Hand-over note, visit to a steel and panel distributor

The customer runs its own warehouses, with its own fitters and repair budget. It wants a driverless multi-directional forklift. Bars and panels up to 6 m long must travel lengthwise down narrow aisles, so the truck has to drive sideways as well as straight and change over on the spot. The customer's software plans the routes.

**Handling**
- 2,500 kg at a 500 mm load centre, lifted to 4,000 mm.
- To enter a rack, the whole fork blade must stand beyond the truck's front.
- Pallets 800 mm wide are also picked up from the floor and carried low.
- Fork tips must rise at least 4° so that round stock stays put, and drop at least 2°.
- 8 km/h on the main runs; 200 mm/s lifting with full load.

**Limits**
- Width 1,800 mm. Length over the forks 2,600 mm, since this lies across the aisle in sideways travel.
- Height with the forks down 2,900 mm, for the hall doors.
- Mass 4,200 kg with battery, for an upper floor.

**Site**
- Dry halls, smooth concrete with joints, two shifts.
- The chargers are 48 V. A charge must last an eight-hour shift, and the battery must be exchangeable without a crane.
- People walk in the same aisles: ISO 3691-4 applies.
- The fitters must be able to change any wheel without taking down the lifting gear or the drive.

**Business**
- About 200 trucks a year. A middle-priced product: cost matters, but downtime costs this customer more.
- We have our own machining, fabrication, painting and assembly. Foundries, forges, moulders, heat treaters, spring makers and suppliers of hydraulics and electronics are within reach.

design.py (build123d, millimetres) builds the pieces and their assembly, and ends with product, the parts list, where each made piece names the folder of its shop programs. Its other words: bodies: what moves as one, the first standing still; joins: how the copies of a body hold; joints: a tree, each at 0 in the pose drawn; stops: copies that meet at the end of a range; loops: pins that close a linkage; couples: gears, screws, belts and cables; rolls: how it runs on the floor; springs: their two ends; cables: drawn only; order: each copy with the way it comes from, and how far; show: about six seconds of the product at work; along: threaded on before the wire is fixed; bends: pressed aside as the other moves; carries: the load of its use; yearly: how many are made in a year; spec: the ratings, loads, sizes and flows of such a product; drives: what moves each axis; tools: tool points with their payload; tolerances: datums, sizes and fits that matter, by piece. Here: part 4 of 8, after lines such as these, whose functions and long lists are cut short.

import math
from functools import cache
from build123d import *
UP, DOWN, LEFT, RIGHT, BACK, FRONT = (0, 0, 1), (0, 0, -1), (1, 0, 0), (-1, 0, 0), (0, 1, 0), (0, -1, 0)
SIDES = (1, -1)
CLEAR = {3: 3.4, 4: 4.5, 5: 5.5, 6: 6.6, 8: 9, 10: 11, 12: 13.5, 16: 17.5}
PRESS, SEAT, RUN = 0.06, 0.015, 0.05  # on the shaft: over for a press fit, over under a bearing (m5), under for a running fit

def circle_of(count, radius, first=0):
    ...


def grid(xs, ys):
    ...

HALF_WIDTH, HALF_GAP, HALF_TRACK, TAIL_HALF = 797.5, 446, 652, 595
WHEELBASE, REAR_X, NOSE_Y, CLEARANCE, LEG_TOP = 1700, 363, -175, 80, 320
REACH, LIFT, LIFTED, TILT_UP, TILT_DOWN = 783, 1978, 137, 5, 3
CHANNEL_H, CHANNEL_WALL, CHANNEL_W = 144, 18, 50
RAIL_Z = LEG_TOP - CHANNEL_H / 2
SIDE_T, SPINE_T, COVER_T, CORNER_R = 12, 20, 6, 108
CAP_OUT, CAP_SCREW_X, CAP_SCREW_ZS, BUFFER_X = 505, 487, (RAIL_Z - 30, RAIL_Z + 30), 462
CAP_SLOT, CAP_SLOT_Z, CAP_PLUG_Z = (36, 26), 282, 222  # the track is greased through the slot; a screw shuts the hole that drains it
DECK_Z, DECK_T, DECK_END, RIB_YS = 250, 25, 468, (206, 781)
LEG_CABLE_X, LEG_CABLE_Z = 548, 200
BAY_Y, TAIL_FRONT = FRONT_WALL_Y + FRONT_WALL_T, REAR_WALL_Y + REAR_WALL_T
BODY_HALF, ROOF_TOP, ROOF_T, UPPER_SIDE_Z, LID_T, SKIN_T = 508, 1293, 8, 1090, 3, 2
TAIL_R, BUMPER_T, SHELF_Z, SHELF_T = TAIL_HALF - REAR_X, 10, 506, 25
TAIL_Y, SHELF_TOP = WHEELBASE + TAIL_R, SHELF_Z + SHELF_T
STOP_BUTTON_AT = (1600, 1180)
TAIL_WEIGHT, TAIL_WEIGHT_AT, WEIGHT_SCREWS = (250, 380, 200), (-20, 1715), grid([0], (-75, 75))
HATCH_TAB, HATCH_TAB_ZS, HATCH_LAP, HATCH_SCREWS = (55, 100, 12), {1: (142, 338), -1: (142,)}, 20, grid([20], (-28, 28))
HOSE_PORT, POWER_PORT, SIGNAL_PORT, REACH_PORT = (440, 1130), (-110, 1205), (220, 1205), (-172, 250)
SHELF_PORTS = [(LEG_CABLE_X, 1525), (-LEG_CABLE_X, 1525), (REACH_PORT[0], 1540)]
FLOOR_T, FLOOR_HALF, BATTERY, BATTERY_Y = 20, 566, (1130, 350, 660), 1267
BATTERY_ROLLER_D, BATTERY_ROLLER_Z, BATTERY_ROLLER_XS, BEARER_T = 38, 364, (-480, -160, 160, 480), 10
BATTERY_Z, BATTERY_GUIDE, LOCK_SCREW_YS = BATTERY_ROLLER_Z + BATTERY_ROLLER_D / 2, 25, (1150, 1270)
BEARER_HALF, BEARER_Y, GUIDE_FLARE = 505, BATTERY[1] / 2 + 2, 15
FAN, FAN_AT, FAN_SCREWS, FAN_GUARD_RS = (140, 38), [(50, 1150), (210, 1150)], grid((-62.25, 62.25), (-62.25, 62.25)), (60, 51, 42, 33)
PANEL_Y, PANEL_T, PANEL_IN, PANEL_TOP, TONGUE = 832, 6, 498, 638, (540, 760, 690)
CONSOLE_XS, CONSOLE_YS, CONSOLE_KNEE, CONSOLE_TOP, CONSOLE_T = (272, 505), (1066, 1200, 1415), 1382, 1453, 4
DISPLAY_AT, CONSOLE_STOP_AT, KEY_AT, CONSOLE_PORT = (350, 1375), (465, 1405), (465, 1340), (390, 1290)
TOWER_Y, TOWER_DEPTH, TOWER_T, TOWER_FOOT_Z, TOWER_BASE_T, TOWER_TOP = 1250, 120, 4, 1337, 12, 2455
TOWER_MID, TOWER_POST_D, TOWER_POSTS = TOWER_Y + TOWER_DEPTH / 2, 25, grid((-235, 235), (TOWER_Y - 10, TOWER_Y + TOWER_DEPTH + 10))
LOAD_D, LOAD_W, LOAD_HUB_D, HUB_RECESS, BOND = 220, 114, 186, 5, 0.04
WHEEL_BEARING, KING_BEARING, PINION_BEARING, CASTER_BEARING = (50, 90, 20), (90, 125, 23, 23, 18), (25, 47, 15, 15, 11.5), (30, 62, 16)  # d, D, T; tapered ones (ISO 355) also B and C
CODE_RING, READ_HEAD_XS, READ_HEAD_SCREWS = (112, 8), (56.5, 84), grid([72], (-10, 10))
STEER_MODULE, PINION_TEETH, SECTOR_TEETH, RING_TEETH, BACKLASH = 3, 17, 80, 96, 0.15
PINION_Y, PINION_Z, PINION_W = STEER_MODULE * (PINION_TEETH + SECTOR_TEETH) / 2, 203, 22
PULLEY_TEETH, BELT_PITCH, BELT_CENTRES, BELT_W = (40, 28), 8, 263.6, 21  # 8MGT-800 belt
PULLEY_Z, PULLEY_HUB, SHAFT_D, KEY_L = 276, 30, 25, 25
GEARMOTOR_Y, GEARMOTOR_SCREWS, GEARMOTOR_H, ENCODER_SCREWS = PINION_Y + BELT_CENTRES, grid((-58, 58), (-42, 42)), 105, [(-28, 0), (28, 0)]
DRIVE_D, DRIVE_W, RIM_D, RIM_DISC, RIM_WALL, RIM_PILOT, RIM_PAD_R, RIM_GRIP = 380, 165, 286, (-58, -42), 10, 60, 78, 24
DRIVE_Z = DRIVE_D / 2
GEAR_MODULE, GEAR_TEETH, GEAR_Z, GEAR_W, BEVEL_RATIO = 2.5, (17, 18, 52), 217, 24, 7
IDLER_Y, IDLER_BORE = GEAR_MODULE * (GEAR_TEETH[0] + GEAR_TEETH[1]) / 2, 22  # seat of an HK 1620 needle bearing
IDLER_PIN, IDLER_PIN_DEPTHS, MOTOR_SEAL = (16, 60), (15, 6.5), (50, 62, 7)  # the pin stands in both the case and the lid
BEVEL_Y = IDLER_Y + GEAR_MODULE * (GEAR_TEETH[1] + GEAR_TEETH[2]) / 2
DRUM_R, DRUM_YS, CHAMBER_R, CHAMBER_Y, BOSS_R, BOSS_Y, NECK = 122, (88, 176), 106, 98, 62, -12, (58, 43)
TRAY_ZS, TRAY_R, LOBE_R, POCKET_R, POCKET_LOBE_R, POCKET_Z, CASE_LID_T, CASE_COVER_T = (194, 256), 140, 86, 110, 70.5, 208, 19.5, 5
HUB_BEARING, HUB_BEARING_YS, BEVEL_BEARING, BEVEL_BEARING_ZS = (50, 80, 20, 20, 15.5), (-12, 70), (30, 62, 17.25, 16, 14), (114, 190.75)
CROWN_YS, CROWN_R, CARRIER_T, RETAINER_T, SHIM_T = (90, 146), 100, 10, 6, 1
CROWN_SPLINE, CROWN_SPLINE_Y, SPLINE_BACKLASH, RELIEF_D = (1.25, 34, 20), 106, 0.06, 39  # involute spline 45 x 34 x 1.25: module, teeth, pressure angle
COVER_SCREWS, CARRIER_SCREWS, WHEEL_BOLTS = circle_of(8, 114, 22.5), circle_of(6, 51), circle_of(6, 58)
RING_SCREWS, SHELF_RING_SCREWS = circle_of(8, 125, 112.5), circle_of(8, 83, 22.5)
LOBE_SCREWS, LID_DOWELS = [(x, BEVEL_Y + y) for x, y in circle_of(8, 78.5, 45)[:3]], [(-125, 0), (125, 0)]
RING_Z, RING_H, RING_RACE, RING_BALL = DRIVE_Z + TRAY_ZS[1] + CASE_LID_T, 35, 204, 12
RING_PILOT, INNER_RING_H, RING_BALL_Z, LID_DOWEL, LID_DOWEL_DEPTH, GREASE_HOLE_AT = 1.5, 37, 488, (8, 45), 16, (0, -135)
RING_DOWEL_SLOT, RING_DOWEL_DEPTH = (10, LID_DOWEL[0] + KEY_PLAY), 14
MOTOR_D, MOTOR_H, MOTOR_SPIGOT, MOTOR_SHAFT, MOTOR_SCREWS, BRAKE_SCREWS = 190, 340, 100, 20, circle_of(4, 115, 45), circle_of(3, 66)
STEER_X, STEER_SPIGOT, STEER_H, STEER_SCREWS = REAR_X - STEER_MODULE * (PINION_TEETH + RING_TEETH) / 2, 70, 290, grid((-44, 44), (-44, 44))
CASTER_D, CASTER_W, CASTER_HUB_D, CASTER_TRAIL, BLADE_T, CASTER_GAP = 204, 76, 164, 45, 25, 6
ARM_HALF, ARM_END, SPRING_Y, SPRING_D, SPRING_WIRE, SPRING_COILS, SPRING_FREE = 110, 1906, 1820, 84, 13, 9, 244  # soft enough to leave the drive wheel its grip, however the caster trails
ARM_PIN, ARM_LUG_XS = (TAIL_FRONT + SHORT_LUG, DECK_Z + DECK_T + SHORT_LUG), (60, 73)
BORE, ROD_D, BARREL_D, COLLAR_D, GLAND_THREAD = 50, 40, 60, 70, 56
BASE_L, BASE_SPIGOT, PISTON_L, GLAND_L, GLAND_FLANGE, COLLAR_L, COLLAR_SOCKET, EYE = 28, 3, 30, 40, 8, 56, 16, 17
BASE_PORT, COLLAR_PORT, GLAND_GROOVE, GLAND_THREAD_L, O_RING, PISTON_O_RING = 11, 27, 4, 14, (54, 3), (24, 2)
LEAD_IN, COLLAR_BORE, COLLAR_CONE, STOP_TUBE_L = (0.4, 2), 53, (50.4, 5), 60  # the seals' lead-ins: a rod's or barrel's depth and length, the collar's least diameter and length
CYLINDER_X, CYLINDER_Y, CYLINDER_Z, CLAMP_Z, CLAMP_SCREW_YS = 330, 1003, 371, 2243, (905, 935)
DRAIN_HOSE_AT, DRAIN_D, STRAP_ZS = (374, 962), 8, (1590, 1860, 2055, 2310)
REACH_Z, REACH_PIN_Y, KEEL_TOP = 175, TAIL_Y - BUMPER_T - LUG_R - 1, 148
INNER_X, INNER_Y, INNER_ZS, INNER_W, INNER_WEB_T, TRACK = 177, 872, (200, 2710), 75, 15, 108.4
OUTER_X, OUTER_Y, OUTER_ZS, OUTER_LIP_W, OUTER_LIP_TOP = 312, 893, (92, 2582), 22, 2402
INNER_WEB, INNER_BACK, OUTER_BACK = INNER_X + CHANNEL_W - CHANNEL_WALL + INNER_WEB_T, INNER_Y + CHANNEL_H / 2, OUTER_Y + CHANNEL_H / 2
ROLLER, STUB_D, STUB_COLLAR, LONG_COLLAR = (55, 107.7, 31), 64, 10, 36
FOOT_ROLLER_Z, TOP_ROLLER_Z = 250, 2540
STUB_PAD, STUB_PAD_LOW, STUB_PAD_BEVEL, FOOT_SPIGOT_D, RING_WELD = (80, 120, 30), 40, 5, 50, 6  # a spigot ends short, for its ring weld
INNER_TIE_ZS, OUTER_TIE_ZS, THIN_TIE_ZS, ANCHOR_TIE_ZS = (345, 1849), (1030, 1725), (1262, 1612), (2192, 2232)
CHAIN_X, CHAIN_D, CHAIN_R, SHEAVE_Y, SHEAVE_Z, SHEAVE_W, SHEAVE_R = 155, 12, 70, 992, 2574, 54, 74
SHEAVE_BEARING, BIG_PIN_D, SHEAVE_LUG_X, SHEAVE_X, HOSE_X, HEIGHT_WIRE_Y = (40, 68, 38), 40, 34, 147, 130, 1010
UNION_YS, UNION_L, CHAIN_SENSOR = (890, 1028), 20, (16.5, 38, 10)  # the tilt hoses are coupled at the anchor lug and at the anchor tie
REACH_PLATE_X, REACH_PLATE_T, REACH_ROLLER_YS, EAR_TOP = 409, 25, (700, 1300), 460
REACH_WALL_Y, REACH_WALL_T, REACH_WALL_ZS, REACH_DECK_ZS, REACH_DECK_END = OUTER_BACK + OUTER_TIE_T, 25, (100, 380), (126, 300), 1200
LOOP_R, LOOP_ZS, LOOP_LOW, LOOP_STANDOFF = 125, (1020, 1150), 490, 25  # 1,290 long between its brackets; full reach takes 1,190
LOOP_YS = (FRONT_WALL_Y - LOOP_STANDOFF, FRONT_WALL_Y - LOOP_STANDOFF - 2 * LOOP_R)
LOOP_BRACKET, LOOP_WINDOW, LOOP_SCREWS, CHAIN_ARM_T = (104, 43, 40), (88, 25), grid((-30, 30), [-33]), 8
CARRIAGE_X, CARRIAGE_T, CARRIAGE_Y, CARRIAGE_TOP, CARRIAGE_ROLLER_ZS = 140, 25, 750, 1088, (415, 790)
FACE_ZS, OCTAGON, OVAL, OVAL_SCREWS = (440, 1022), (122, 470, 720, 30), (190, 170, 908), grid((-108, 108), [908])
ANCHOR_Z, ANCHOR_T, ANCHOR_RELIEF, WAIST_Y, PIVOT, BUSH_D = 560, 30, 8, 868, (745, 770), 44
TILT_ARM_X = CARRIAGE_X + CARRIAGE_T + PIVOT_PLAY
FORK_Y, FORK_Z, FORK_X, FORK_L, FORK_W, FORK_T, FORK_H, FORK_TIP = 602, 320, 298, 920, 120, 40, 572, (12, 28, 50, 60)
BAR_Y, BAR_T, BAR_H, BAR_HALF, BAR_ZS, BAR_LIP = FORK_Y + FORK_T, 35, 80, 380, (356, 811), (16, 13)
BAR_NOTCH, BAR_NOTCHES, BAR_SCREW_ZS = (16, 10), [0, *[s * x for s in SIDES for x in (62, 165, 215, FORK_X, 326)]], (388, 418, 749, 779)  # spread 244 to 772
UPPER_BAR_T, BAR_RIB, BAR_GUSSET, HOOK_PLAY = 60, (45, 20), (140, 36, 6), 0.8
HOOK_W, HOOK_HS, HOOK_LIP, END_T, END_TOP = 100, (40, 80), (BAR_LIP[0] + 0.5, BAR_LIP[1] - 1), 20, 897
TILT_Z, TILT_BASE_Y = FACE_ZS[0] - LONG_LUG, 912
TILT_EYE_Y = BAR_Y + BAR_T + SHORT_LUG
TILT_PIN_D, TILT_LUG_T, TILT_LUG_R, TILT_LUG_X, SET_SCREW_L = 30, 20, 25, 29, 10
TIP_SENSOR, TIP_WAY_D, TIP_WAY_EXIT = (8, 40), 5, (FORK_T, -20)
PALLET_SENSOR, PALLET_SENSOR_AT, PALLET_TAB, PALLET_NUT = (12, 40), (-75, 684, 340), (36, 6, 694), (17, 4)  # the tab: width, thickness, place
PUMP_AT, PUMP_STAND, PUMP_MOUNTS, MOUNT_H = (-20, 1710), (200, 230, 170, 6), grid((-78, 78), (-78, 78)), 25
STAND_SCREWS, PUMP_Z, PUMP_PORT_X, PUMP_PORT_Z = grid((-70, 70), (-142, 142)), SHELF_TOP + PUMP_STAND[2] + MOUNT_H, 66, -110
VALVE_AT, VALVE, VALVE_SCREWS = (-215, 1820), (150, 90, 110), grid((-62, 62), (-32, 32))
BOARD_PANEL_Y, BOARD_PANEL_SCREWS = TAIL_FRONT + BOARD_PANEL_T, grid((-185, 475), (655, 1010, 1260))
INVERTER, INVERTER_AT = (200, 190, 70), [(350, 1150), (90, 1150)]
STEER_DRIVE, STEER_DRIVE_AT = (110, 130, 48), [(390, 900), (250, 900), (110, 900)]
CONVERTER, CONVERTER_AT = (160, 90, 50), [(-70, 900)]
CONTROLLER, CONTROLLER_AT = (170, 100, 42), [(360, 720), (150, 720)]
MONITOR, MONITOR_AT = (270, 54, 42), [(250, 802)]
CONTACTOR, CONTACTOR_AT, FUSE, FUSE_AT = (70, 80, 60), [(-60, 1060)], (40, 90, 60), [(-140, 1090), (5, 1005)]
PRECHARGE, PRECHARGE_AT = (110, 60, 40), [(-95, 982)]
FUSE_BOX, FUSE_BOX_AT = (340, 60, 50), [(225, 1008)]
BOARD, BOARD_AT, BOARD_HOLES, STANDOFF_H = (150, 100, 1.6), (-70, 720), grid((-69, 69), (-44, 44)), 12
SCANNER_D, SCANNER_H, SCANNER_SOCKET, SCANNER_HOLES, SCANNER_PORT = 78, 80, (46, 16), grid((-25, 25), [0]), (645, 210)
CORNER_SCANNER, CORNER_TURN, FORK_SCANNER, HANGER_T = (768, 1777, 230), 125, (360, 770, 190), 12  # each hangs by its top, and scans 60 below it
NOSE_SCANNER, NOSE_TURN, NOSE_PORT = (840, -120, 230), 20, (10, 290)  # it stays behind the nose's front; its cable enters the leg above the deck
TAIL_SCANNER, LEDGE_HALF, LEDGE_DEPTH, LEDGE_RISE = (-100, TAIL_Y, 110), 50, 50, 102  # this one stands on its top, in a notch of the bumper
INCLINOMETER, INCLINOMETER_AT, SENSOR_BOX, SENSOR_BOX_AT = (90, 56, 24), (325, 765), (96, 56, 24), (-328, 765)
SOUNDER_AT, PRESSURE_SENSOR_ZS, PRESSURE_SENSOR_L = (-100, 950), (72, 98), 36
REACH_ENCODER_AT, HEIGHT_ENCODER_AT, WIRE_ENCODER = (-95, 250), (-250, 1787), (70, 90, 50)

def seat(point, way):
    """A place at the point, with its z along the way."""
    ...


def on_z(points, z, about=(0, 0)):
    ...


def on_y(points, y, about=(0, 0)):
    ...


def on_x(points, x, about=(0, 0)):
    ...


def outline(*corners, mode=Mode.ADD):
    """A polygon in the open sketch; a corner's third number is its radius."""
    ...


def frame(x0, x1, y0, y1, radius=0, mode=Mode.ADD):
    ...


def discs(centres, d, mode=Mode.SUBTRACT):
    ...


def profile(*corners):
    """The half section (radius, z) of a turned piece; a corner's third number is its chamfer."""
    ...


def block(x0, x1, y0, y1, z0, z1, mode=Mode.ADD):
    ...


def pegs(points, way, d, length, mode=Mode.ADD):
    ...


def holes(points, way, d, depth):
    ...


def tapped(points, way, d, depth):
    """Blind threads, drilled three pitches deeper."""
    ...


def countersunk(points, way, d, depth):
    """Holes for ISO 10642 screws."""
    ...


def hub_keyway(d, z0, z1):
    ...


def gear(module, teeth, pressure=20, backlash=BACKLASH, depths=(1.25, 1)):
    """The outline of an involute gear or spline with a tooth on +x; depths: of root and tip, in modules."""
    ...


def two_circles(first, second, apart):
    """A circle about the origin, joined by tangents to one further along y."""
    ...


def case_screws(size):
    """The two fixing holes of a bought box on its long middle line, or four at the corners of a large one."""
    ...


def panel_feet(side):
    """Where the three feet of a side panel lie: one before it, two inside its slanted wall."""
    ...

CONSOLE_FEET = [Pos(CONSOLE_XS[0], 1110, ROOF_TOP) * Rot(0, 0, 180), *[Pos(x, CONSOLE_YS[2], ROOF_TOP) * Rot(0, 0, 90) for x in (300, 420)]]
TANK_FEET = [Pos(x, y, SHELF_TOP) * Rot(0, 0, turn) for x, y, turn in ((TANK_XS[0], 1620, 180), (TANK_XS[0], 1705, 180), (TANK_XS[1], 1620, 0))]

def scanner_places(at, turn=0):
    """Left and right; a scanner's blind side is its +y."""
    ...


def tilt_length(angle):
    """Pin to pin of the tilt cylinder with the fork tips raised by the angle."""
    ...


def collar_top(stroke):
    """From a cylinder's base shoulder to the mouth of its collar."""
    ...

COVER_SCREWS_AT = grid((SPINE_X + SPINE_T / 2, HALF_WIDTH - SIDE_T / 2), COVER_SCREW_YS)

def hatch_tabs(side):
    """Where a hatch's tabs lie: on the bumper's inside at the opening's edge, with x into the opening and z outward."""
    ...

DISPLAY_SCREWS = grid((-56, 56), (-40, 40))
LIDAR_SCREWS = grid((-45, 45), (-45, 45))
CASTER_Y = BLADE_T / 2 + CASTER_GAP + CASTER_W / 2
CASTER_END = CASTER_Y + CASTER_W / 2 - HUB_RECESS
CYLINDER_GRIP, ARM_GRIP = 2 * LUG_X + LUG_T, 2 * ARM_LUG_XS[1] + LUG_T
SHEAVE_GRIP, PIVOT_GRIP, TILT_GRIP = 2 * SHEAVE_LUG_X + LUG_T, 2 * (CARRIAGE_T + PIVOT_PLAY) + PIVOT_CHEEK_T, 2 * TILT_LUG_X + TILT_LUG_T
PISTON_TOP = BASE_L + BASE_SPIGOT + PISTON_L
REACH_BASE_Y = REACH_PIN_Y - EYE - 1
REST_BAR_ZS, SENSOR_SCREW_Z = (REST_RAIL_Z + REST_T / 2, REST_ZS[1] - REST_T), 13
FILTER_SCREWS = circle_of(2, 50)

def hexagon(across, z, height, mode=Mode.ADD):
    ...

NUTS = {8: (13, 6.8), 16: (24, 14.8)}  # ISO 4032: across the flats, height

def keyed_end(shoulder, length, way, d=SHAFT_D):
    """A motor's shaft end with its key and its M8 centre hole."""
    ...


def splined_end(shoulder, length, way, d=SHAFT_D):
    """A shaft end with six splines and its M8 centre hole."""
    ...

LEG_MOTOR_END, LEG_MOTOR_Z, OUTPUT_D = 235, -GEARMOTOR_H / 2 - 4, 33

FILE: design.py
@cache
def make_leg_gearmotor():
    """From its output axis and its mounting face."""
    with BuildPart() as p:
        with BuildSketch():
            RectangleRounded(140, 110, 12)
        extrude(amount=-GEARMOTOR_H)
        pegs([(0, 55, LEG_MOTOR_Z)], BACK, 96, LEG_MOTOR_END - 55)
        pegs([(0, y, LEG_MOTOR_Z) for y in range(70, 200, 16)], BACK, 108, 6)
        block(-35, 35, LEG_MOTOR_END, LEG_MOTOR_END + 8, LEG_MOTOR_Z - 12, LEG_MOTOR_Z + 12)  # plug socket
        holes([(0, 0, 0)], DOWN, OUTPUT_D + 0.1, 60)
        tapped(on_z(GEARMOTOR_SCREWS, 0), DOWN, 10, 20)
    return p.part


@cache
def make_leg_output():
    with BuildPart() as p:
        pegs([(0, 0, -59.9)], UP, OUTPUT_D, 59.9 + PULLEY_Z - DECK_Z)
        keyed_end(PULLEY_Z - DECK_Z, PULLEY_HUB - 0.5, 1)
    return p.part


@cache
def make_encoder():
    """It reads the shaft end under it."""
    with BuildPart() as p:
        with BuildSketch():
            SlotOverall(70, 44)
            discs(ENCODER_SCREWS, CLEAR[4])
        extrude(amount=4)
        pegs([(0, 0, 4)], UP, 40, 26)
        pegs([(0, 0, 18)], BACK, 12, 32)  # M12 socket
    return p.part


@cache
def make_read_head():
    """About the kingpin, on its housing."""
    with BuildPart() as p:
        block(*READ_HEAD_XS, -17, 17, 0, CODE_RING[1] + 1)
        countersunk(on_z(READ_HEAD_SCREWS, CODE_RING[1] + 1), DOWN, 4, CODE_RING[1] + 1)
    return p.part

def pulley_r(teeth):
    return teeth * BELT_PITCH / math.pi / 2 - 0.69


@cache
def make_pulley(teeth):
    """Its taper bush clamps the shaft beside the key; they are drawn as one"""
    r = pulley_r(teeth)
    with BuildPart() as p:
        with BuildSketch(Plane.XY.offset(3.5)):
            Circle(r)
            discs(circle_of(teeth, r - 0.9), 5.2)
        extrude(amount=BELT_W + 2)
        pegs([(0, 0, 2), (0, 0, BELT_W + 5.5)], UP, 2 * r + 6, 1.5)
        pegs([(0, 0, 0)], UP, OUTPUT_D, 2)
        pegs([(0, 0, 2)], UP, 45, PULLEY_HUB - 2)
        holes([(0, 0, 0)], UP, SHAFT_D + SEAT, PULLEY_HUB)
        hub_keyway(SHAFT_D, 0, PULLEY_HUB)
    return p.part


@cache
def make_belt():
    large, small = map(pulley_r, PULLEY_TEETH)
    with BuildPart() as p:
        extrude(two_circles(large + 2.4, small + 2.4, BELT_CENTRES), BELT_W, dir=UP)
        extrude(two_circles(large, small, BELT_CENTRES), BELT_W, dir=UP, mode=Mode.SUBTRACT)
    return p.part


@cache
def make_slewing_outer():
    """Ordered with a dowel hole and, across from it, a radial slot for the second dowel"""
    with BuildPart() as p:
        extrude(gear(STEER_MODULE, RING_TEETH), RING_H)
        holes([(0, 0, 0)], UP, RING_RACE + 0.1, RING_H)
        with Locations((0, 0, RING_BALL_Z - RING_Z)):
            Torus(RING_RACE / 2, (RING_BALL + 0.1) / 2, mode=Mode.SUBTRACT)
        holes(on_z(RING_SCREWS, 0), UP, CLEAR[12], RING_H)
        holes(on_z(RING_SCREWS, RING_H), DOWN, 20, 13)
        holes(on_z(LID_DOWELS[:1], 0), UP, LID_DOWEL[0], RING_DOWEL_DEPTH)
        with BuildSketch():
            with Locations(LID_DOWELS[1]):
                SlotOverall(*RING_DOWEL_SLOT)
        extrude(amount=RING_DOWEL_DEPTH, mode=Mode.SUBTRACT)
        nipple = [(GREASE_HOLE_AT[0], GREASE_HOLE_AT[1] + 10)]
        holes(on_z(nipple, RING_H), DOWN, 18, 10)
        pegs(on_z(nipple, RING_H - 10), UP, 6.5, 10)  # its grease nipple, sunk
    return p.part


@cache
def make_slewing_inner():
    """From its top, which stands in the shelf."""
    with BuildPart() as p:
        revolve(profile((65, -INNER_RING_H), (RING_RACE / 2, -INNER_RING_H), (RING_RACE / 2, 0, 0.3), (65, 0)), Axis.Z)
        with Locations((0, 0, RING_BALL_Z - SHELF_Z - RING_PILOT)):
            Torus(RING_RACE / 2, RING_BALL / 2)  # the row of balls
        tapped(on_z(SHELF_RING_SCREWS, 0), DOWN, 12, 24)
    return p.part


MOTOR_FLANGE, BRAKE_H, MOTOR_STUD_XS, MOTOR_STUD_DROP = 16, 58, (-32, 0, 32), 27


def induction_motor(height):
    """The ribbed frame of an AC motor above z = 0, with three terminal studs towards -y."""
    pegs([(0, 0, 0)], UP, MOTOR_D - 10, height)
    with BuildSketch(Plane.XY.offset(height - 85)) as ribs:
        Circle(MOTOR_D / 2 - 3)
        with PolarLocations(MOTOR_D / 2, 24, 7.5):
            Rectangle(10, 7)
    extrude(ribs.sketch, 75)
    block(-55, 55, -MOTOR_D / 2 - 10, -60, height - 40, height - 15)
    pegs([(x, -MOTOR_D / 2 - 10, height - MOTOR_STUD_DROP) for x in MOTOR_STUD_XS], FRONT, 10, SOCKET_H)
    block(60, MOTOR_D / 2 + 10, -10, 10, height - 40, height - 15)  # socket of the speed sensor


@cache
def make_traction_stator():
    with BuildPart() as p:
        with BuildSketch():
            Circle(MOTOR_D / 2 + 10)
            discs(MOTOR_SCREWS, 32, Mode.ADD)
            discs(MOTOR_SCREWS, CLEAR[10])
        extrude(amount=MOTOR_FLANGE)
        pegs([(0, 0, 0)], DOWN, MOTOR_SPIGOT - RUN, 6)
        induction_motor(MOTOR_H)
        holes([(0, 0, -6)], UP, MOTOR_SEAL[0] + 0.1, MOTOR_H - 24)
        holes([(0, 0, 0)], UP, SHAFT_D + 0.1, MOTOR_H)
        tapped(on_z(BRAKE_SCREWS, MOTOR_H), DOWN, 8, 16)
    return p.part


@cache
def make_traction_rotor():
    shoulder = DRIVE_Z + GEAR_Z + GEAR_W - SHELF_TOP
    with BuildPart() as p:
        r, top = MOTOR_SEAL[0] / 2, MOTOR_H - 30.1
        revolve(profile((0, shoulder), (r - 2, shoulder), (r, shoulder + 7), (r, top), (0, top)), Axis.Z)  # the cone leads it through the lip seal
        pegs([(0, 0, 0)], UP, SHAFT_D, MOTOR_H + BRAKE_H - 1)  # the brake's splined hub and the speed encoder's magnet sit on this end
        splined_end(shoulder, GEAR_W - 0.5, -1, MOTOR_SHAFT)
    return p.part


@cache
def make_brake():
    with BuildPart() as p:
        revolve(profile((0, 0), (78, 0), (78, 10), (72, 10), (72, 16), (80, 16), (80, BRAKE_H, 2), (20, BRAKE_H), (20, BRAKE_H - 10), (0, BRAKE_H - 10)), Axis.Z)
        holes(on_z(BRAKE_SCREWS, 0), UP, CLEAR[8], BRAKE_H)
        holes([(0, 0, 0)], UP, SHAFT_D + 0.1, BRAKE_H)
        block(75, 92, -10, 10, 25, 45)  # plug socket
        tapped(on_z(ENCODER_SCREWS, BRAKE_H), DOWN, 4, 10)
    return p.part


@cache
def make_rear_gearmotor():
    with BuildPart() as p:
        with BuildSketch():
            RectangleRounded(108, 108, 10)
            discs(STEER_SCREWS, CLEAR[8])
        extrude(amount=12)
        pegs([(0, 0, 0)], DOWN, STEER_SPIGOT - RUN, 6)
        pegs([(0, 0, 12)], UP, 96, STEER_H - 12)
        pegs([(0, 0, z) for z in range(130, STEER_H - 10, 22)], UP, 106, 10)
        block(-20, 20, -62, -40, STEER_H - 50, STEER_H - 26)  # plug socket
        holes([(0, 0, -6)], UP, OUTPUT_D + 0.1, 66)
        tapped(on_z(ENCODER_SCREWS, STEER_H), DOWN, 4, 10)
    return p.part


@cache
def make_rear_output():
    shoulder = RING_Z + RING_H - SHELF_TOP
    with BuildPart() as p:
        pegs([(0, 0, shoulder)], UP, OUTPUT_D, 59.9 - shoulder)
        splined_end(shoulder, GEAR_W - 0.5, -1)
    return p.part


@cache
def make_bevel_pinion():
    """Its teeth are drawn as their pitch cone. Shims on its shoulder set the mounting distance."""
    r, toe, heel, shoulder = (BEVEL_BEARING[0] + SEAT) / 2, 72, CROWN_R + 1, BEVEL_BEARING_ZS[0] - SHIM_T
    with BuildPart() as p:
        revolve(profile((0, toe), (toe / BEVEL_RATIO, toe), (heel / BEVEL_RATIO, heel), (19, heel), (19, shoulder), (r, shoulder), (r, POCKET_Z - 0.5), (0, POCKET_Z - 0.5)), Axis.Z)
        splined_end(POCKET_Z - 0.5, GEAR_Z + GEAR_W - POCKET_Z, 1)
    return p.part


@cache
def make_crown_wheel():
    """Shims before its hub set the backlash."""
    near, far, toe = CROWN_YS[0] + SHIM_T, CROWN_YS[1], 72
    with BuildPart() as p:
        revolve(profile((0, near), (31, near), (31, CHAMBER_Y + 3), (CROWN_R, CHAMBER_Y + 3), (CROWN_R, BEVEL_Y - CROWN_R / BEVEL_RATIO - 0.3), (toe, BEVEL_Y - toe / BEVEL_RATIO - 0.3),
                        (toe - 4, 114), (38, 114), (34, far), (0, far)), Axis.Z)
        extrude(Plane.XY.offset(near) * gear(*CROWN_SPLINE, 0, (0.9, 1.15)), far - near, dir=UP, mode=Mode.SUBTRACT)
    return p.part


@cache
def make_plug(d, height):
    with BuildPart() as p:
        pegs([(0, 0, 0)], DOWN, d, 8)
        hexagon(d + 6, 0, height)
    return p.part


ELBOW, BURST_ELBOW, TEE_H, FITTING_L = (12, 30), (27, 30), CYLINDER_Y - REACH_WALL_Y, 30


@cache
def make_elbow():
    """Its M14 x 1.5 taper stud seals in the thread; the hose leaves along +x."""
    with BuildPart() as p:
        pegs([(0, 0, 0)], DOWN, 14, 8)
        hexagon(17, 0, 21)
        pegs([(0, 0, ELBOW[0])], LEFT, 15, ELBOW[1])
    return p.part


@cache
def make_union():
    """A straight M14 x 1.5 taper stud, and a 24 degree cone for the hose's nut."""
    with BuildPart() as p:
        pegs([(0, 0, -8)], UP, 14, 8 + UNION_L)
        hexagon(17, 0, 8)
        holes([(0, 0, -8)], UP, 6, 8 + UNION_L)
    return p.part


@cache
def make_pressure_sensor():
    with BuildPart() as p:
        pegs([(0, 0, 0)], DOWN, 14, 8)
        hexagon(19, 0, 8)
        pegs([(0, 0, 0)], UP, 18, PRESSURE_SENSOR_L)
    return p.part


@cache
def make_burst_valve():
    """A spanner turns it in by its hexagon, which stands clear of the seat; the elbow swivels."""
    with BuildPart() as p:
        pegs([(0, 0, -8)], UP, 14, 14)
        hexagon(19, 6, 12)
        pegs([(0, 0, 18)], UP, 18, 18)
        pegs([(0, 0, BURST_ELBOW[0])], LEFT, 15, BURST_ELBOW[1])
    return p.part


@cache
def make_nipple():
    with BuildPart() as p:
        revolve(profile((0, -5), (3, -5), (3, 0), (2.2, 0), (2.2, 6), (3.25, 7), (3.25, 10, 1), (0, 10)), Axis.Z)
        hexagon(7, 0, 3)
    return p.part


@cache
def make_hose_strap():
    """Round a lift cylinder, and its drain hose on +y."""
    apart = math.dist(DRAIN_HOSE_AT, (CYLINDER_X, CYLINDER_Y))
    with BuildPart() as p:
        extrude(two_circles(BARREL_D / 2 + 1.5, DRAIN_D / 2 + 1.5, apart), 8, dir=UP)
        extrude(two_circles(BARREL_D / 2, DRAIN_D / 2, apart), 8, dir=UP, mode=Mode.SUBTRACT)
    return p.part


@cache
def make_chain_bracket():
    """The end of the energy chain: hoses and cables are clamped in its window."""
    width, depth, height = LOOP_BRACKET
    with BuildPart() as p:
        block(-width / 2, width / 2, LOOP_SCREWS[0][1] - 12, 0, 0, FLANGE_T)
        block(-width / 2, width / 2, -height / 2, height / 2, 0, depth)
        with Locations((0, 0, LOOP_STANDOFF)):
            Box(LOOP_WINDOW[0], height, LOOP_WINDOW[1], mode=Mode.SUBTRACT)
        holes(on_z(LOOP_SCREWS, 0), UP, CLEAR[6], FLANGE_T)
    return p.part


@cache
def make_tee():
    """On a blind M14 x 1.5 stud; the feed comes along +y."""
    with BuildPart() as p:
        pegs([(0, 0, 0)], DOWN, 14, 8)
        hexagon(22, 0, TEE_H + 11)
        for way in (LEFT, RIGHT, BACK):
            pegs([(0, 0, TEE_H)], way, 18, ELBOW[1])
    return p.part


def pin_eye(z):
    """It turns on a greased bronze bush"""
    width = 2 * TILT_LUG_X - TILT_LUG_T - 1
    pegs([(-width / 2, 0, z)], LEFT, 2 * TILT_LUG_R - 2, width)
    holes([(-width, 0, z)], LEFT, TILT_PIN_D, 2 * width)


TILT_FLOOR, TILT_PORTS = 44, (45, 145)


@cache
def make_tilt_barrel():
    """From its pin, towards the rod."""
    top = TILT_FLOOR + PISTON_L + tilt_length(TILT_UP) - tilt_length(-TILT_DOWN)
    with BuildPart() as p:
        revolve(profile((0, 17), (16, 17), (16, 27), (37, 27, 2), (37, 160, 2), (17.55, 160), (17.55, top), (31.5, top), (31.5, TILT_FLOOR), (0, TILT_FLOOR)), Axis.Z)
        pin_eye(0)
        pegs([(0, -34, z) for z in TILT_PORTS], FRONT, 20, 32)
        pegs([(-28, -56, z) for z in TILT_PORTS], LEFT, 15, 56)
        block(-12, 12, -64, -34, *TILT_PORTS)  # its check valves hold the load if a hose bursts
    return p.part


@cache
def make_tilt_rod():
    piston, eye = TILT_FLOOR + tilt_length(0) - tilt_length(-TILT_DOWN), tilt_length(0)
    with BuildPart() as p:
        revolve(profile((0, piston), (31.45, piston), (31.45, piston + PISTON_L), (17.5, piston + PISTON_L), (17.5, eye - 16), (0, eye - 16)), Axis.Z)
        pin_eye(eye)
    return p.part


ANCHOR_STUD, ANCHOR_HEAD = 95, 40


@cache
def make_chain_anchor():
    with BuildPart() as p:
        block(-13, 13, -10, 10, 0, ANCHOR_HEAD)
        pegs([(0, 0, 0)], DOWN, 16, ANCHOR_STUD)
        pegs([(-15, 0, ANCHOR_HEAD - 10)], LEFT, 8, 30)
    return p.part


HOOK_TOP, LATCH_Y, LATCH_D, LATCH_THREAD = HOOK_HS[1] - HOOK_LIP[1], BAR_LIP[0] / 2, BAR_NOTCH[0] - 1, 18
LATCH_SEAT = (0, FORK_T + LATCH_Y, BAR_ZS[1] + HOOK_TOP - FORK_Z)
TIP_SEAT = (0, -FORK_L, -FORK_TIP[0] / 2)
TIP_WAY = Vector(0, *TIP_WAY_EXIT) - TIP_SEAT


@cache
def make_fork():
    """From the heel: the shank's face is y = 0, the blade's top z = 0."""
    (tip, across, along, bevel), (lip, depth) = FORK_TIP, HOOK_LIP
    with BuildPart() as p:
        with BuildSketch(Plane.YZ):
            outline((0, 0, 22), (-FORK_L, 0), (-FORK_L, -tip), (-380, -FORK_T), (FORK_T, -FORK_T, 45), (FORK_T, FORK_H), (0, FORK_H, 8))
        extrude(amount=FORK_W / 2, both=True)
        for s in SIDES:  # the corners of the tip are ground off from below
            outward = Vector(s * along, -across).normalized() * math.sin(math.radians(bevel)) + Vector(DOWN) * math.cos(math.radians(bevel))
            split(bisect_by=Plane((s * FORK_W / 2, along - FORK_L, 0), z_dir=outward), keep=Keep.BOTTOM)
        with BuildSketch(Plane.YZ):
            for z, way, height in ((BAR_ZS[0] - HOOK_PLAY, -1, HOOK_HS[0]), (BAR_ZS[1], 1, HOOK_HS[1])):
                hook = [(0, 0), (lip, 0), (lip, -depth), (BAR_T, -depth), (BAR_T, height - depth), (0, height - depth)]
                outline(*[(FORK_T + y, z - FORK_Z + way * dz) for y, dz in hook[::way]])
        extrude(amount=HOOK_W / 2, both=True)
        holes([LATCH_SEAT], UP, 28, 20)
        holes([LATCH_SEAT], DOWN, LATCH_THREAD, 20)
        holes([LATCH_SEAT], DOWN, LATCH_D + 0.2, HOOK_TOP)
        holes([TIP_SEAT], BACK, *TIP_SENSOR)  # the tip sensor's seat, and its cable's way to the heel
        holes([TIP_SEAT], tuple(TIP_WAY.normalized()), TIP_WAY_D, TIP_WAY.length)
    return p.part


@cache
def make_latch_pin():
    with BuildPart() as p:
        pegs([(0, 0, 0)], DOWN, LATCH_THREAD, 17)
        pegs([(0, 0, 0)], DOWN, LATCH_D, HOOK_TOP + 9)
        hexagon(21, 0, 16)
        with BuildSketch(Plane.XZ):
            outline((-7, 14), (5, 14), (22, 56, 5), (8, 60, 5))
        extrude(amount=5, both=True)
    return p.part


CELL_GRID, CELL_TOP, POSTS, POST_H = (12, 2), 600, [(482, 134), (482, -34)], 14


@cache
def make_battery():
    """Twenty-four cells in a steel tray, with vent caps, posts and links."""
    length, width, height = BATTERY
    pitch = ((length - 12) / CELL_GRID[0], (width - 12) / CELL_GRID[1])
    cells = grid([(k - 5.5) * pitch[0] for k in range(CELL_GRID[0])], [s * pitch[1] / 2 for s in SIDES])
    with BuildPart() as p:
        with BuildSketch():
            RectangleRounded(length, width, 10)
        extrude(amount=height)
        block(6 - length / 2, length / 2 - 6, 6 - width / 2, width / 2 - 6, CELL_TOP - 12, height, Mode.SUBTRACT)
        holes(on_x(grid((-90, 90), [height - 30]), -length / 2), LEFT, 30, length)  # lifting holes
        with Locations(*on_z(cells, CELL_TOP - 6)):
            Box(pitch[0] - 4, pitch[1] - 4, 12)
        pegs(on_z(cells, CELL_TOP), UP, 36, 18)
        pegs(on_z(POSTS, CELL_TOP), UP, 22, POST_H)
        with Locations(*[(x + pitch[0] / 2, y + (50 if k // 2 % 2 else -50), CELL_TOP + 7) for k, (x, y) in enumerate(cells[:-2])]):
            Box(pitch[0] + 24, 24, 14)
    return p.part


@cache
def make_battery_roller():
    half = BATTERY[1] / 2
    with BuildPart() as p:
        pegs([(0, 0, -half)], UP, BATTERY_ROLLER_D, 2 * half)
        pegs([(0, 0, -half - BEARER_T - 4)], UP, 12, 2 * (half + BEARER_T + 4))
    return p.part


FLANGE_T = 6


def flanged_box(size):
    """A box on a flange with fixing holes."""
    w, h, depth = size
    inset = (28, 28) if min(w, h) > 150 else (28, 0) if w > h else (0, 28)
    with BuildSketch() as flange:
        RectangleRounded(w, h, 4)
        discs(case_screws(size), CLEAR[5])
    extrude(flange.sketch, FLANGE_T)
    with BuildSketch() as case:
        RectangleRounded(w - inset[0], h - inset[1], 6)
    extrude(case.sketch, depth)


SOCKET_H = 8
TERMINALS = {  # of each kind of box: its studs and its sockets
    INVERTER: (grid((-64, -32, 0, 32, 64), [55]), grid((-54, -18, 18, 54), [-50])),
    STEER_DRIVE: ([], [*grid((-25, 25), (-28, 28)), (0, 0)]),
    CONVERTER: ([], grid((-30, 30), (-22, 22))),
    CONTROLLER: ([], grid((-54, -18, 18, 54), (-25, 25))),
    CONTACTOR: (grid((-18, 18), [-10]), [(0, 14)]),
    FUSE: (grid([0], (-18, 18)), []),
    FUSE_BOX: (grid((-71, 93), [0]), grid((140, 0, -140), [0])),
    PRECHARGE: (grid((-20, 20), [-14]), [(0, 14)]),
    WIRE_ENCODER: ([], [(0, 14)]),
    INCLINOMETER: ([], [(0, 0)]),
    SENSOR_BOX: ([], grid((-17, 17), (-13, 13))),
    MONITOR: ([], grid(range(-100, 101, 40), (-13, 13))),
}


@cache
def make_box(size):
    """An electric unit, with power studs and keyed plug sockets on its face."""
    studs, sockets = TERMINALS[size]
    with BuildPart() as p:
        flanged_box(size)
        if studs:
            pegs(on_z(studs, size[2]), UP, 14, SOCKET_H)
        for x, y in sockets:
            block(x - 16, x + 16, y - 8, y + 8, size[2], size[2] + SOCKET_H)
            block(x - 3, x + 3, y + 8, y + 11, size[2], size[2] + SOCKET_H)
    return p.part


@cache
def make_battery_socket():
    """The truck's half, open towards +x."""
    with BuildPart() as p:
        block(-30, 30, -48, 48, 0, FLANGE_T)
        block(-30, 30, -32, 32, FLANGE_T, 30)
        block(10, 30, -26, 26, 8, 26, Mode.SUBTRACT)
        holes([(0, dz, 0) for dz in (-40, 40)], UP, CLEAR[5], FLANGE_T)
    return p.part


@cache
def make_battery_plug():
    """The battery's half, about the socket. Its handle draws it out sideways; it then takes the charger, or goes back into the bay with its leads."""
    with BuildPart() as p:
        block(30, 90, -32, 32, 0, 30)
        block(10, 30, -26, 26, 8, 26)
        block(60, 76, -26, 26, 30, 42)
    return p.part


@cache
def make_scanner():
    """From the face that it hangs by: housing, window and cap, with the sockets on its blind side."""
    r, (reach, drop) = SCANNER_D / 2, SCANNER_SOCKET
    with BuildPart() as p:
        revolve(profile((0, -SCANNER_H), (r - 3, -SCANNER_H, 2), (r - 3, 6 - SCANNER_H), (r - 7, 6 - SCANNER_H), (r - 3, -46), (r, -46), (r, 0, 1), (0, 0)), Axis.Z)
        block(-18, 18, 0, reach, -drop - 10, -drop + 10)
        tapped(on_z(SCANNER_HOLES, 0), DOWN, 5, 10)
    return p.part


@cache
def make_fan():
    """From the face that draws, with a wire guard on the other; its blades are left out"""
    size, depth = FAN
    with BuildPart() as p:
        with BuildSketch():
            RectangleRounded(size, size, 8)
            Circle(size / 2 - 3, mode=Mode.SUBTRACT)
        extrude(amount=depth)
        pegs([(0, 0, 4)], UP, 50, depth - 4)
        block(2 - size / 2, size / 2 - 2, -3, 3, depth - 4, depth)
        block(-3, 3, 2 - size / 2, size / 2 - 2, depth - 4, depth)
        with BuildSketch(Plane.XY.offset(depth - 2)):
            for r in FAN_GUARD_RS:
                Circle(r + 1)
                Circle(r - 1, mode=Mode.SUBTRACT)
        extrude(amount=2)
        holes(on_z(FAN_SCREWS, 0), UP, 4, 14)
    return p.part


@cache
def make_lidar():
    with BuildPart() as p:
        with BuildSketch():
            RectangleRounded(106, 106, 8)
            discs(LIDAR_SCREWS, CLEAR[5])
        extrude(amount=FLANGE_T)
        revolve(profile((0, 0), (50, 0), (50, 60, 3), (44, 60), (48, 96), (50, 96), (50, 104, 2), (0, 104)), Axis.Z)
    return p.part


@cache
def make_display():
    with BuildPart() as p:
        with BuildSketch():
            RectangleRounded(124, 92, 6)
            discs(DISPLAY_SCREWS, CLEAR[4])
        extrude(amount=FLANGE_T)
        block(-48, 48, -34, 34, FLANGE_T, 16)
        block(-38, 38, -23, 23, -22, 0)
    return p.part


@cache
def make_button(head):
    """A 22 mm panel switch; its lock ring comes from behind."""
    with BuildPart() as p:
        revolve(profile((0, -45), (11, -45), (11, 0), (15, 0), (15, 8), (9, 8), (9, 14), (head / 2, 14), (head / 2, 24, 3), (0, 24)), Axis.Z)
    return p.part


@cache
def make_lamp():
    with BuildPart() as p:
        revolve(profile((0, -PANEL_T - 2), (3, -PANEL_T - 2), (3, 0), (18, 0), (18, 34, 5), (0, 34)), Axis.Z)
    return p.part


SENSOR_L, SENSOR_HOLES = 45, [(0, 0, s * SENSOR_SCREW_Z) for s in SIDES]


@cache
def make_load_sensor():
    with BuildPart() as p:
        with BuildSketch(Plane.XZ):
            frame(0, SENSOR_L, -20, 20, 3)
        extrude(amount=14, both=True)
        pegs([(SENSOR_L / 2, -14, 0)], FRONT, 18, 3)
        pegs([(SENSOR_L, 0, 0)], LEFT, 10, 12)
        pegs([(SENSOR_L + 12, 0, 0)], LEFT, 18, 16)  # the knob that sets its range
        tapped(SENSOR_HOLES, LEFT, 4, 10)
    return p.part


@cache
def make_sensor_nut():
    with BuildPart() as p:
        hexagon(PALLET_NUT[0], 0, PALLET_NUT[1])
        holes([(0, 0, 0)], UP, PALLET_SENSOR[0], PALLET_NUT[1])
    return p.part


PUMP_MOTOR_H, PUMP_FLANGE, PUMP_H, PUMP_SCREWS = 300, 12, 150, [(0, -53), (0, 53)]  # SAE A two-bolt flange


@cache
def make_pump_motor():
    with BuildPart() as p:
        with BuildSketch():
            RectangleRounded(190, 190, 17)
            discs(PUMP_MOUNTS, CLEAR[8])
        extrude(amount=PUMP_FLANGE)
        induction_motor(PUMP_MOTOR_H)
        holes([(0, 0, 0)], UP, 82.55, 7)
        holes([(0, 0, 0)], UP, 16, 34)
        tapped(on_z(PUMP_SCREWS, 0), UP, 10, 18)
    return p.part


@cache
def make_pump():
    with BuildPart() as p:
        with BuildSketch():
            SlotOverall(130, 92, rotation=90)
            discs(PUMP_SCREWS, CLEAR[10])
        extrude(amount=-PUMP_FLANGE)
        pegs([(0, 0, 0)], UP, 82.5, 6)
        pegs([(0, 0, 0)], UP, 15.9, 32)  # its nine-tooth spline runs in the motor's shaft
        with BuildSketch():
            RectangleRounded(100, 84, 14)
        extrude(amount=-PUMP_H)
        pegs([(-PUMP_PORT_X, 0, PUMP_PORT_Z)], LEFT, 30, 2 * PUMP_PORT_X)  # suction and pressure fittings
    return p.part


@cache
def make_rubber_mount():
    with BuildPart() as p:
        revolve(profile((0, -20), (4, -20), (4, 0), (15, 0), (13, MOUNT_H / 2), (15, MOUNT_H), (0, MOUNT_H)), Axis.Z)
        tapped([(0, 0, MOUNT_H)], DOWN, 8, 10)
    return p.part


VALVE_PORTS = [(-64, 0), (-34, -24), (-34, 24), (0, 24), (0, -24), (34, -24), (64, 0), (34, 24)]  # 34 apart or more: drain, return, tilt twice, lift, reach twice, pressure
VALVE_COILS, VALVE_SOCKET = grid((-32, 0, 32), (42, 86)), (28, -VALVE[1] / 2 - SOCKET_H, 60)
GAUGE_PORTS = on_x(grid([0], PRESSURE_SENSOR_ZS), -VALVE[0] / 2)  # of the lift line and of the reach-out line


@cache
def make_valve_block():
    length, width, height = VALVE
    with BuildPart() as p:
        block(-length / 2, length / 2, -width / 2, width / 2, 0, 14)
        block(-48, 48, -width / 2, width / 2, 14, height)
        block(-length / 2, length / 2, -20, 20, 14, height)
        block(VALVE_SOCKET[0] - 16, VALVE_SOCKET[0] + 16, VALVE_SOCKET[1], 0, VALVE_SOCKET[2] - 10, VALVE_SOCKET[2] + 10)
        holes(on_z(VALVE_SCREWS, 0), UP, CLEAR[8], 14)
        pegs(on_z(VALVE_PORTS, height), UP, 15, 20)
        pegs(on_y(VALVE_COILS, width / 2), BACK, 30, 55)  # towards the door
        tapped(GAUGE_PORTS, LEFT, 14, 10)
    return p.part


@cache
def make_filter():
    with BuildPart() as p:
        with BuildSketch():
            SlotOverall(120, 84)
            discs(FILTER_SCREWS, CLEAR[8])
        extrude(amount=8)
        revolve(profile((0, -160), (33, -160, 3), (33, 0), (40, 0), (40, 50, 6), (0, 50)), Axis.Z)
        pegs([(0, 0, 28)], BACK, 20, 60)
    return p.part


@cache
def make_filler():
    with BuildPart() as p:
        revolve(profile((0, -8), (7, -8), (7, 0), (14, 0), (14, 20), (28, 20), (28, 45, 4), (0, 45)), Axis.Z)
    return p.part


@cache
def make_standoff():
    with BuildPart() as p:
        hexagon(5.5, 0, STANDOFF_H)
        pegs([(0, 0, 0)], DOWN, 3, 6)
        holes([(0, 0, STANDOFF_H)], DOWN, 3, 8)
    return p.part


# ---------------------------------------------------------------- places; of a pair, the first copy is on the left (+x)


def pair(x, y=0, z=0):
    return [Pos(s * x, y, z) for s in SIDES]


def flipped(z, x=0):
    """A level plate on the left, and turned over on the right."""
    return [Pos(x, 0, z), Pos(-x, 0, z) * Rot(0, 180, 0)]


def turned(y, x=0, z=0):
    """An upright piece on the left, and turned about on the right."""
    return [Pos(x, y, z), Pos(-x, y, z) * Rot(0, 0, 180)]


def both(points):
    return [(s * x, y, z) for s in SIDES for x, y, z in points]


def seats(points, way):
    return [seat(point, way) for point in points]


def along(places, *distances):
    return [place * Pos(0, 0, d) for place in places for d in distances]


def spread(places, points, z):
    return [place * Pos(x, y, z) for place in places for x, y in points]


def cones(places, bearing, starts):
    """Of a tapered pair, back to back: the cones lie at its outer ends, the cups at its inner ones."""
    return along(places, starts[0], starts[1] + bearing[2] - bearing[3])


def cups(places, bearing, starts):
    return along(places, starts[0] + bearing[2] - bearing[4], starts[1])


KINGPINS, HOUSINGS, SWIVEL = pair(HALF_TRACK), turned(0, -HALF_TRACK)[::-1], Pos(-REAR_X, WHEELBASE, 0)
SPRING_AT = (-REAR_X, SPRING_Y)
LOAD_AXLES = seats(both([(HALF_TRACK, 0, LOAD_D / 2)]), BACK)
LEG_PINIONS = [place * Rot(0, 0, 90) for place in pair(HALF_TRACK, PINION_Y)]
LEG_MOTORS = pair(HALF_TRACK, GEARMOTOR_Y)
DRIVE, DRIVE_AT = Pos(REAR_X, WHEELBASE, DRIVE_Z), (REAR_X, WHEELBASE)
DRIVE_AXLE, DRIVE_AXLE_AT = seat((REAR_X, WHEELBASE, DRIVE_Z), BACK), (REAR_X, DRIVE_Z)
BEVEL, IDLER, ROTOR = DRIVE * Pos(0, BEVEL_Y, 0), DRIVE * Pos(0, IDLER_Y, 0), DRIVE * Rot(0, 0, 90)
STEER = Pos(STEER_X, WHEELBASE, 0) * Rot(0, 0, 180)
CASTER_AXLE = seat((-REAR_X - CASTER_TRAIL, WHEELBASE, CASTER_D / 2), FRONT)
CASTER_WHEELS = along([CASTER_AXLE], CASTER_Y, -CASTER_Y)
OVER = Rot(180, 0, 0)
SHAFT_WASHERS = [*along([*LEG_PINIONS, *LEG_MOTORS], PULLEY_Z + PULLEY_HUB), STEER * Pos(0, 0, RING_Z + RING_H - GEAR_W) * OVER, ROTOR * Pos(0, 0, GEAR_Z) * OVER,
                 BEVEL * Pos(0, 0, GEAR_Z + GEAR_W), CASTER_AXLE * Pos(0, 0, CASTER_END), CASTER_AXLE * Pos(0, 0, -CASTER_END) * OVER]
AXLE_WASHERS = [*along(LOAD_AXLES, LOAD_W / 2 - HUB_RECESS), DRIVE_AXLE * Pos(0, 0, CROWN_YS[1])]
BASE_WASHERS = seats(both([(CYLINDER_X, CYLINDER_Y, CYLINDER_Z - DECK_T)]), DOWN)
SLOT_WASHERS = seats(both(on_z(GEARMOTOR_SCREWS, DECK_Z + DECK_T, (HALF_TRACK, GEARMOTOR_Y))), UP)
WHEEL_WASHERS = seats(on_y(WHEEL_BOLTS, WHEELBASE + RIM_DISC[0], DRIVE_AXLE_AT), FRONT)
WHEEL_BEARINGS = along(LOAD_AXLES, HUB_RECESS - LOAD_W / 2, LOAD_W / 2 - HUB_RECESS - WHEEL_BEARING[2])
CASTER_BEARINGS = along(CASTER_WHEELS, HUB_RECESS - CASTER_W / 2, CASTER_W / 2 - HUB_RECESS - CASTER_BEARING[2])

CYLINDERS = [*turned(CYLINDER_Y, -CYLINDER_X, CYLINDER_Z)[::-1], seat((0, REACH_BASE_Y, REACH_Z), FRONT) * Rot(0, 0, 90)]
COLLARS = [*[place * Rot(0, 0, -90 + s * 30) for s, place in zip(SIDES, pair(CYLINDER_X, CYLINDER_Y, CYLINDER_Z + collar_top(LIFT + STOP_TUBE_L)))], CYLINDERS[2] * Pos(0, 0, collar_top(REACH))]
PISTONS = [*along(CYLINDERS[:2], PISTON_TOP - PISTON_L + LIFTED), *along(CYLINDERS[2:], PISTON_TOP - PISTON_L)]
PORT = Rot(0, 90, 0)
ELBOWS = [*[place * Pos(BARREL_D / 2, 0, BASE_PORT) * PORT * Rot(0, 0, 180) for place in CYLINDERS],
          *[place * Pos(COLLAR_D / 2, 0, -COLLAR_PORT) * PORT for place in COLLARS]]
STRAP_TURN = math.degrees(math.atan2(DRAIN_HOSE_AT[0] - CYLINDER_X, DRAIN_HOSE_AT[1] - CYLINDER_Y))
LOOP_ENDS = seats([(HOSE_PORT[0], y + LOOP_STANDOFF, z) for y, z in zip(LOOP_YS, LOOP_ZS)], FRONT)

SCANNERS = [*scanner_places(CORNER_SCANNER, CORNER_TURN), *scanner_places(FORK_SCANNER), Pos(*TAIL_SCANNER) * OVER, *scanner_places(NOSE_SCANNER, NOSE_TURN)]
HATCH_TABS = [*hatch_tabs(1), *hatch_tabs(-1)]
ENCODERS = [STEER * Pos(0, 0, SHELF_TOP + STEER_H), Pos(*DRIVE_AT, SHELF_TOP + MOTOR_H + BRAKE_H) * Rot(0, 0, 180)]
FANS = seats(on_y(FAN_AT, TAIL_Y - SKIN_T), FRONT)


def stubs(x, points, inward=False):
    return [seat((s * x, y, z), (-s if inward else s, 0, 0)) for s in SIDES for y, z in points]


SHORT_STUBS = [*stubs(REACH_PLATE_X + REACH_PLATE_T, grid(REACH_ROLLER_YS, [RAIL_Z])), *stubs(CARRIAGE_X + CARRIAGE_T, grid([INNER_Y], CARRIAGE_ROLLER_ZS))]
FOOT_STUBS, TOP_STUBS = stubs(INNER_WEB + STUB_PAD[2], [(OUTER_Y, FOOT_ROLLER_Z)]), stubs(OUTER_X - CHANNEL_WALL, [(INNER_Y, TOP_ROLLER_Z)], True)
ROLLERS = [*along(SHORT_STUBS, STUB_COLLAR), *along(FOOT_STUBS, LONG_COLLAR - STUB_PAD[2]), *along(TOP_STUBS, LONG_COLLAR)]
SHEAVE_XS = (SHEAVE_X, -SHEAVE_X, 0)
SHEAVES = [seat((x, SHEAVE_Y, SHEAVE_Z), RIGHT if x >= 0 else LEFT) for x in SHEAVE_XS]
PIVOT_PINS = [place * Rot(0, 0, -s * 90) for s, place in zip(SIDES, stubs(TILT_ARM_X + CARRIAGE_T, [PIVOT], True))]
REACH_PIN, TILT_PINS = seat((CYLINDER_GRIP / 2, REACH_PIN_Y, REACH_Z), RIGHT), seats(on_x(grid((TILT_BASE_Y, TILT_EYE_Y), [TILT_Z]), TILT_GRIP / 2), RIGHT)
CORNER_RIBS = [seat((s * (OCTAGON[0] - OCTAGON[3] / 2), CARRIAGE_Y, z), FRONT) * Rot(0, 0, s * turn)
               for z, turn in ((OCTAGON[1] + OCTAGON[3] / 2, 45), (OCTAGON[2] - OCTAGON[3] / 2, 135)) for s in SIDES]
BATTERY_GUIDES = [Pos(s * BEARER_HALF, BATTERY_Y + t * BEARER_Y, BATTERY_Z + BATTERY_GUIDE / 2) * Rot(90 - t * 90, 90 - s * 90, 0) for t in SIDES for s in SIDES]
ARM_PIN_AT = seat((ARM_GRIP / 2 - REAR_X, *ARM_PIN), RIGHT)
ANCHORS = [(s * CHAIN_X, y, low, high) for y, low, high in ((SHEAVE_Y - CHAIN_R, ANCHOR_Z, ANCHOR_Z + ANCHOR_T), (SHEAVE_Y + CHAIN_R, *ANCHOR_TIE_ZS)) for s in SIDES]
ANCHOR_RISE, ANCHOR_PLAY = 26, 0.5  # under the head of a front anchor, and of a rear one
ANCHOR_HEADS = [Pos(x, y, high + rise) for anchors, rise in ((ANCHORS[:2], ANCHOR_RISE), (ANCHORS[2:], ANCHOR_PLAY)) for x, y, low, high in anchors]
# A front anchor sets the chain's length, and is clamped between its nuts. A rear one is free in the tie, with nut and lock nut under the force washer, which so bears the chain's pull alone
ANCHOR_NUTS = [*[Pos(x, y, z) for x, y, low, high in ANCHORS[:2] for z in (high, low - NUTS[16][1])],
               *[Pos(x, y, low - CHAIN_SENSOR[2] - k * NUTS[16][1]) for x, y, low, high in ANCHORS[2:] for k in (1, 2)]]
UNIONS = [place for y, faces in zip(UNION_YS, ((ANCHOR_Z, ANCHOR_Z + ANCHOR_T), ANCHOR_TIE_ZS)) for z, way in zip(faces, (DOWN, UP)) for place in seats(both([(HOSE_X, y, z)]), way)]
FORKS = pair(FORK_X, FORK_Y, FORK_Z)
SOUNDER = seat((SOUNDER_AT[0], TAIL_Y, SOUNDER_AT[1]), BACK)
FEET = [*panel_feet(1), *panel_feet(-1), *CONSOLE_FEET, *TANK_FEET]
PUMP_TOP = SHELF_TOP + PUMP_STAND[2]
PLUG_Y = BAY_Y
CABLE_BUSHES = [*seats(both([(LEG_CABLE_X, RIB_YS[1] - SIDE_T / 2, LEG_CABLE_Z)]), FRONT), *seats([*both([(LEG_CABLE_X, TAIL_FRONT, LEG_CABLE_Z)]), *on_y([REACH_PORT], TAIL_FRONT)], BACK),
                *seats([*on_z(SHELF_PORTS, SHELF_TOP), *on_z([CONSOLE_PORT, (0, TOWER_MID)], ROOF_TOP)], UP), seat((0, TOWER_MID, TOWER_FOOT_Z), DOWN), *seats(on_y([SIGNAL_PORT], BOARD_PANEL_Y), BACK)]
BUTTONS = [seat((TAIL_HALF, *STOP_BUTTON_AT), LEFT), seat((-TAIL_HALF, *STOP_BUTTON_AT), RIGHT), *seats(on_y([CONSOLE_STOP_AT, KEY_AT], CONSOLE_YS[2]), BACK)]


def on_panel(centres):
    return seats(on_y(centres, BOARD_PANEL_Y), BACK)


# Screws of M10 and over are of grade 10.9. All but those of the covers go in with threadlocker, which also seals the threads that open into oil.
SCREWS = {  # standard, thread, length, seats
    "Tail weight screw": ("ISO4762", 16, 50, seats(on_z(WEIGHT_SCREWS, SHELF_TOP, TAIL_WEIGHT_AT), UP)),
    "Cap screw": ("ISO10642", 10, 30, seats(both(on_y(grid([CAP_SCREW_X], CAP_SCREW_ZS), NOSE_Y)), FRONT)),
    "Cap plug screw": ("ISO7380", 8, 12, seats(both([(BUFFER_X, NOSE_Y, CAP_PLUG_Z)]), FRONT)),
    "Hatch screw": ("ISO10642", 10, 20, spread(HATCH_TABS, HATCH_SCREWS, BUMPER_T)),
    "Leg cover screw": ("ISO10642", 6, 16, seats(both(on_z(COVER_SCREWS_AT, LEG_TOP)), UP)),
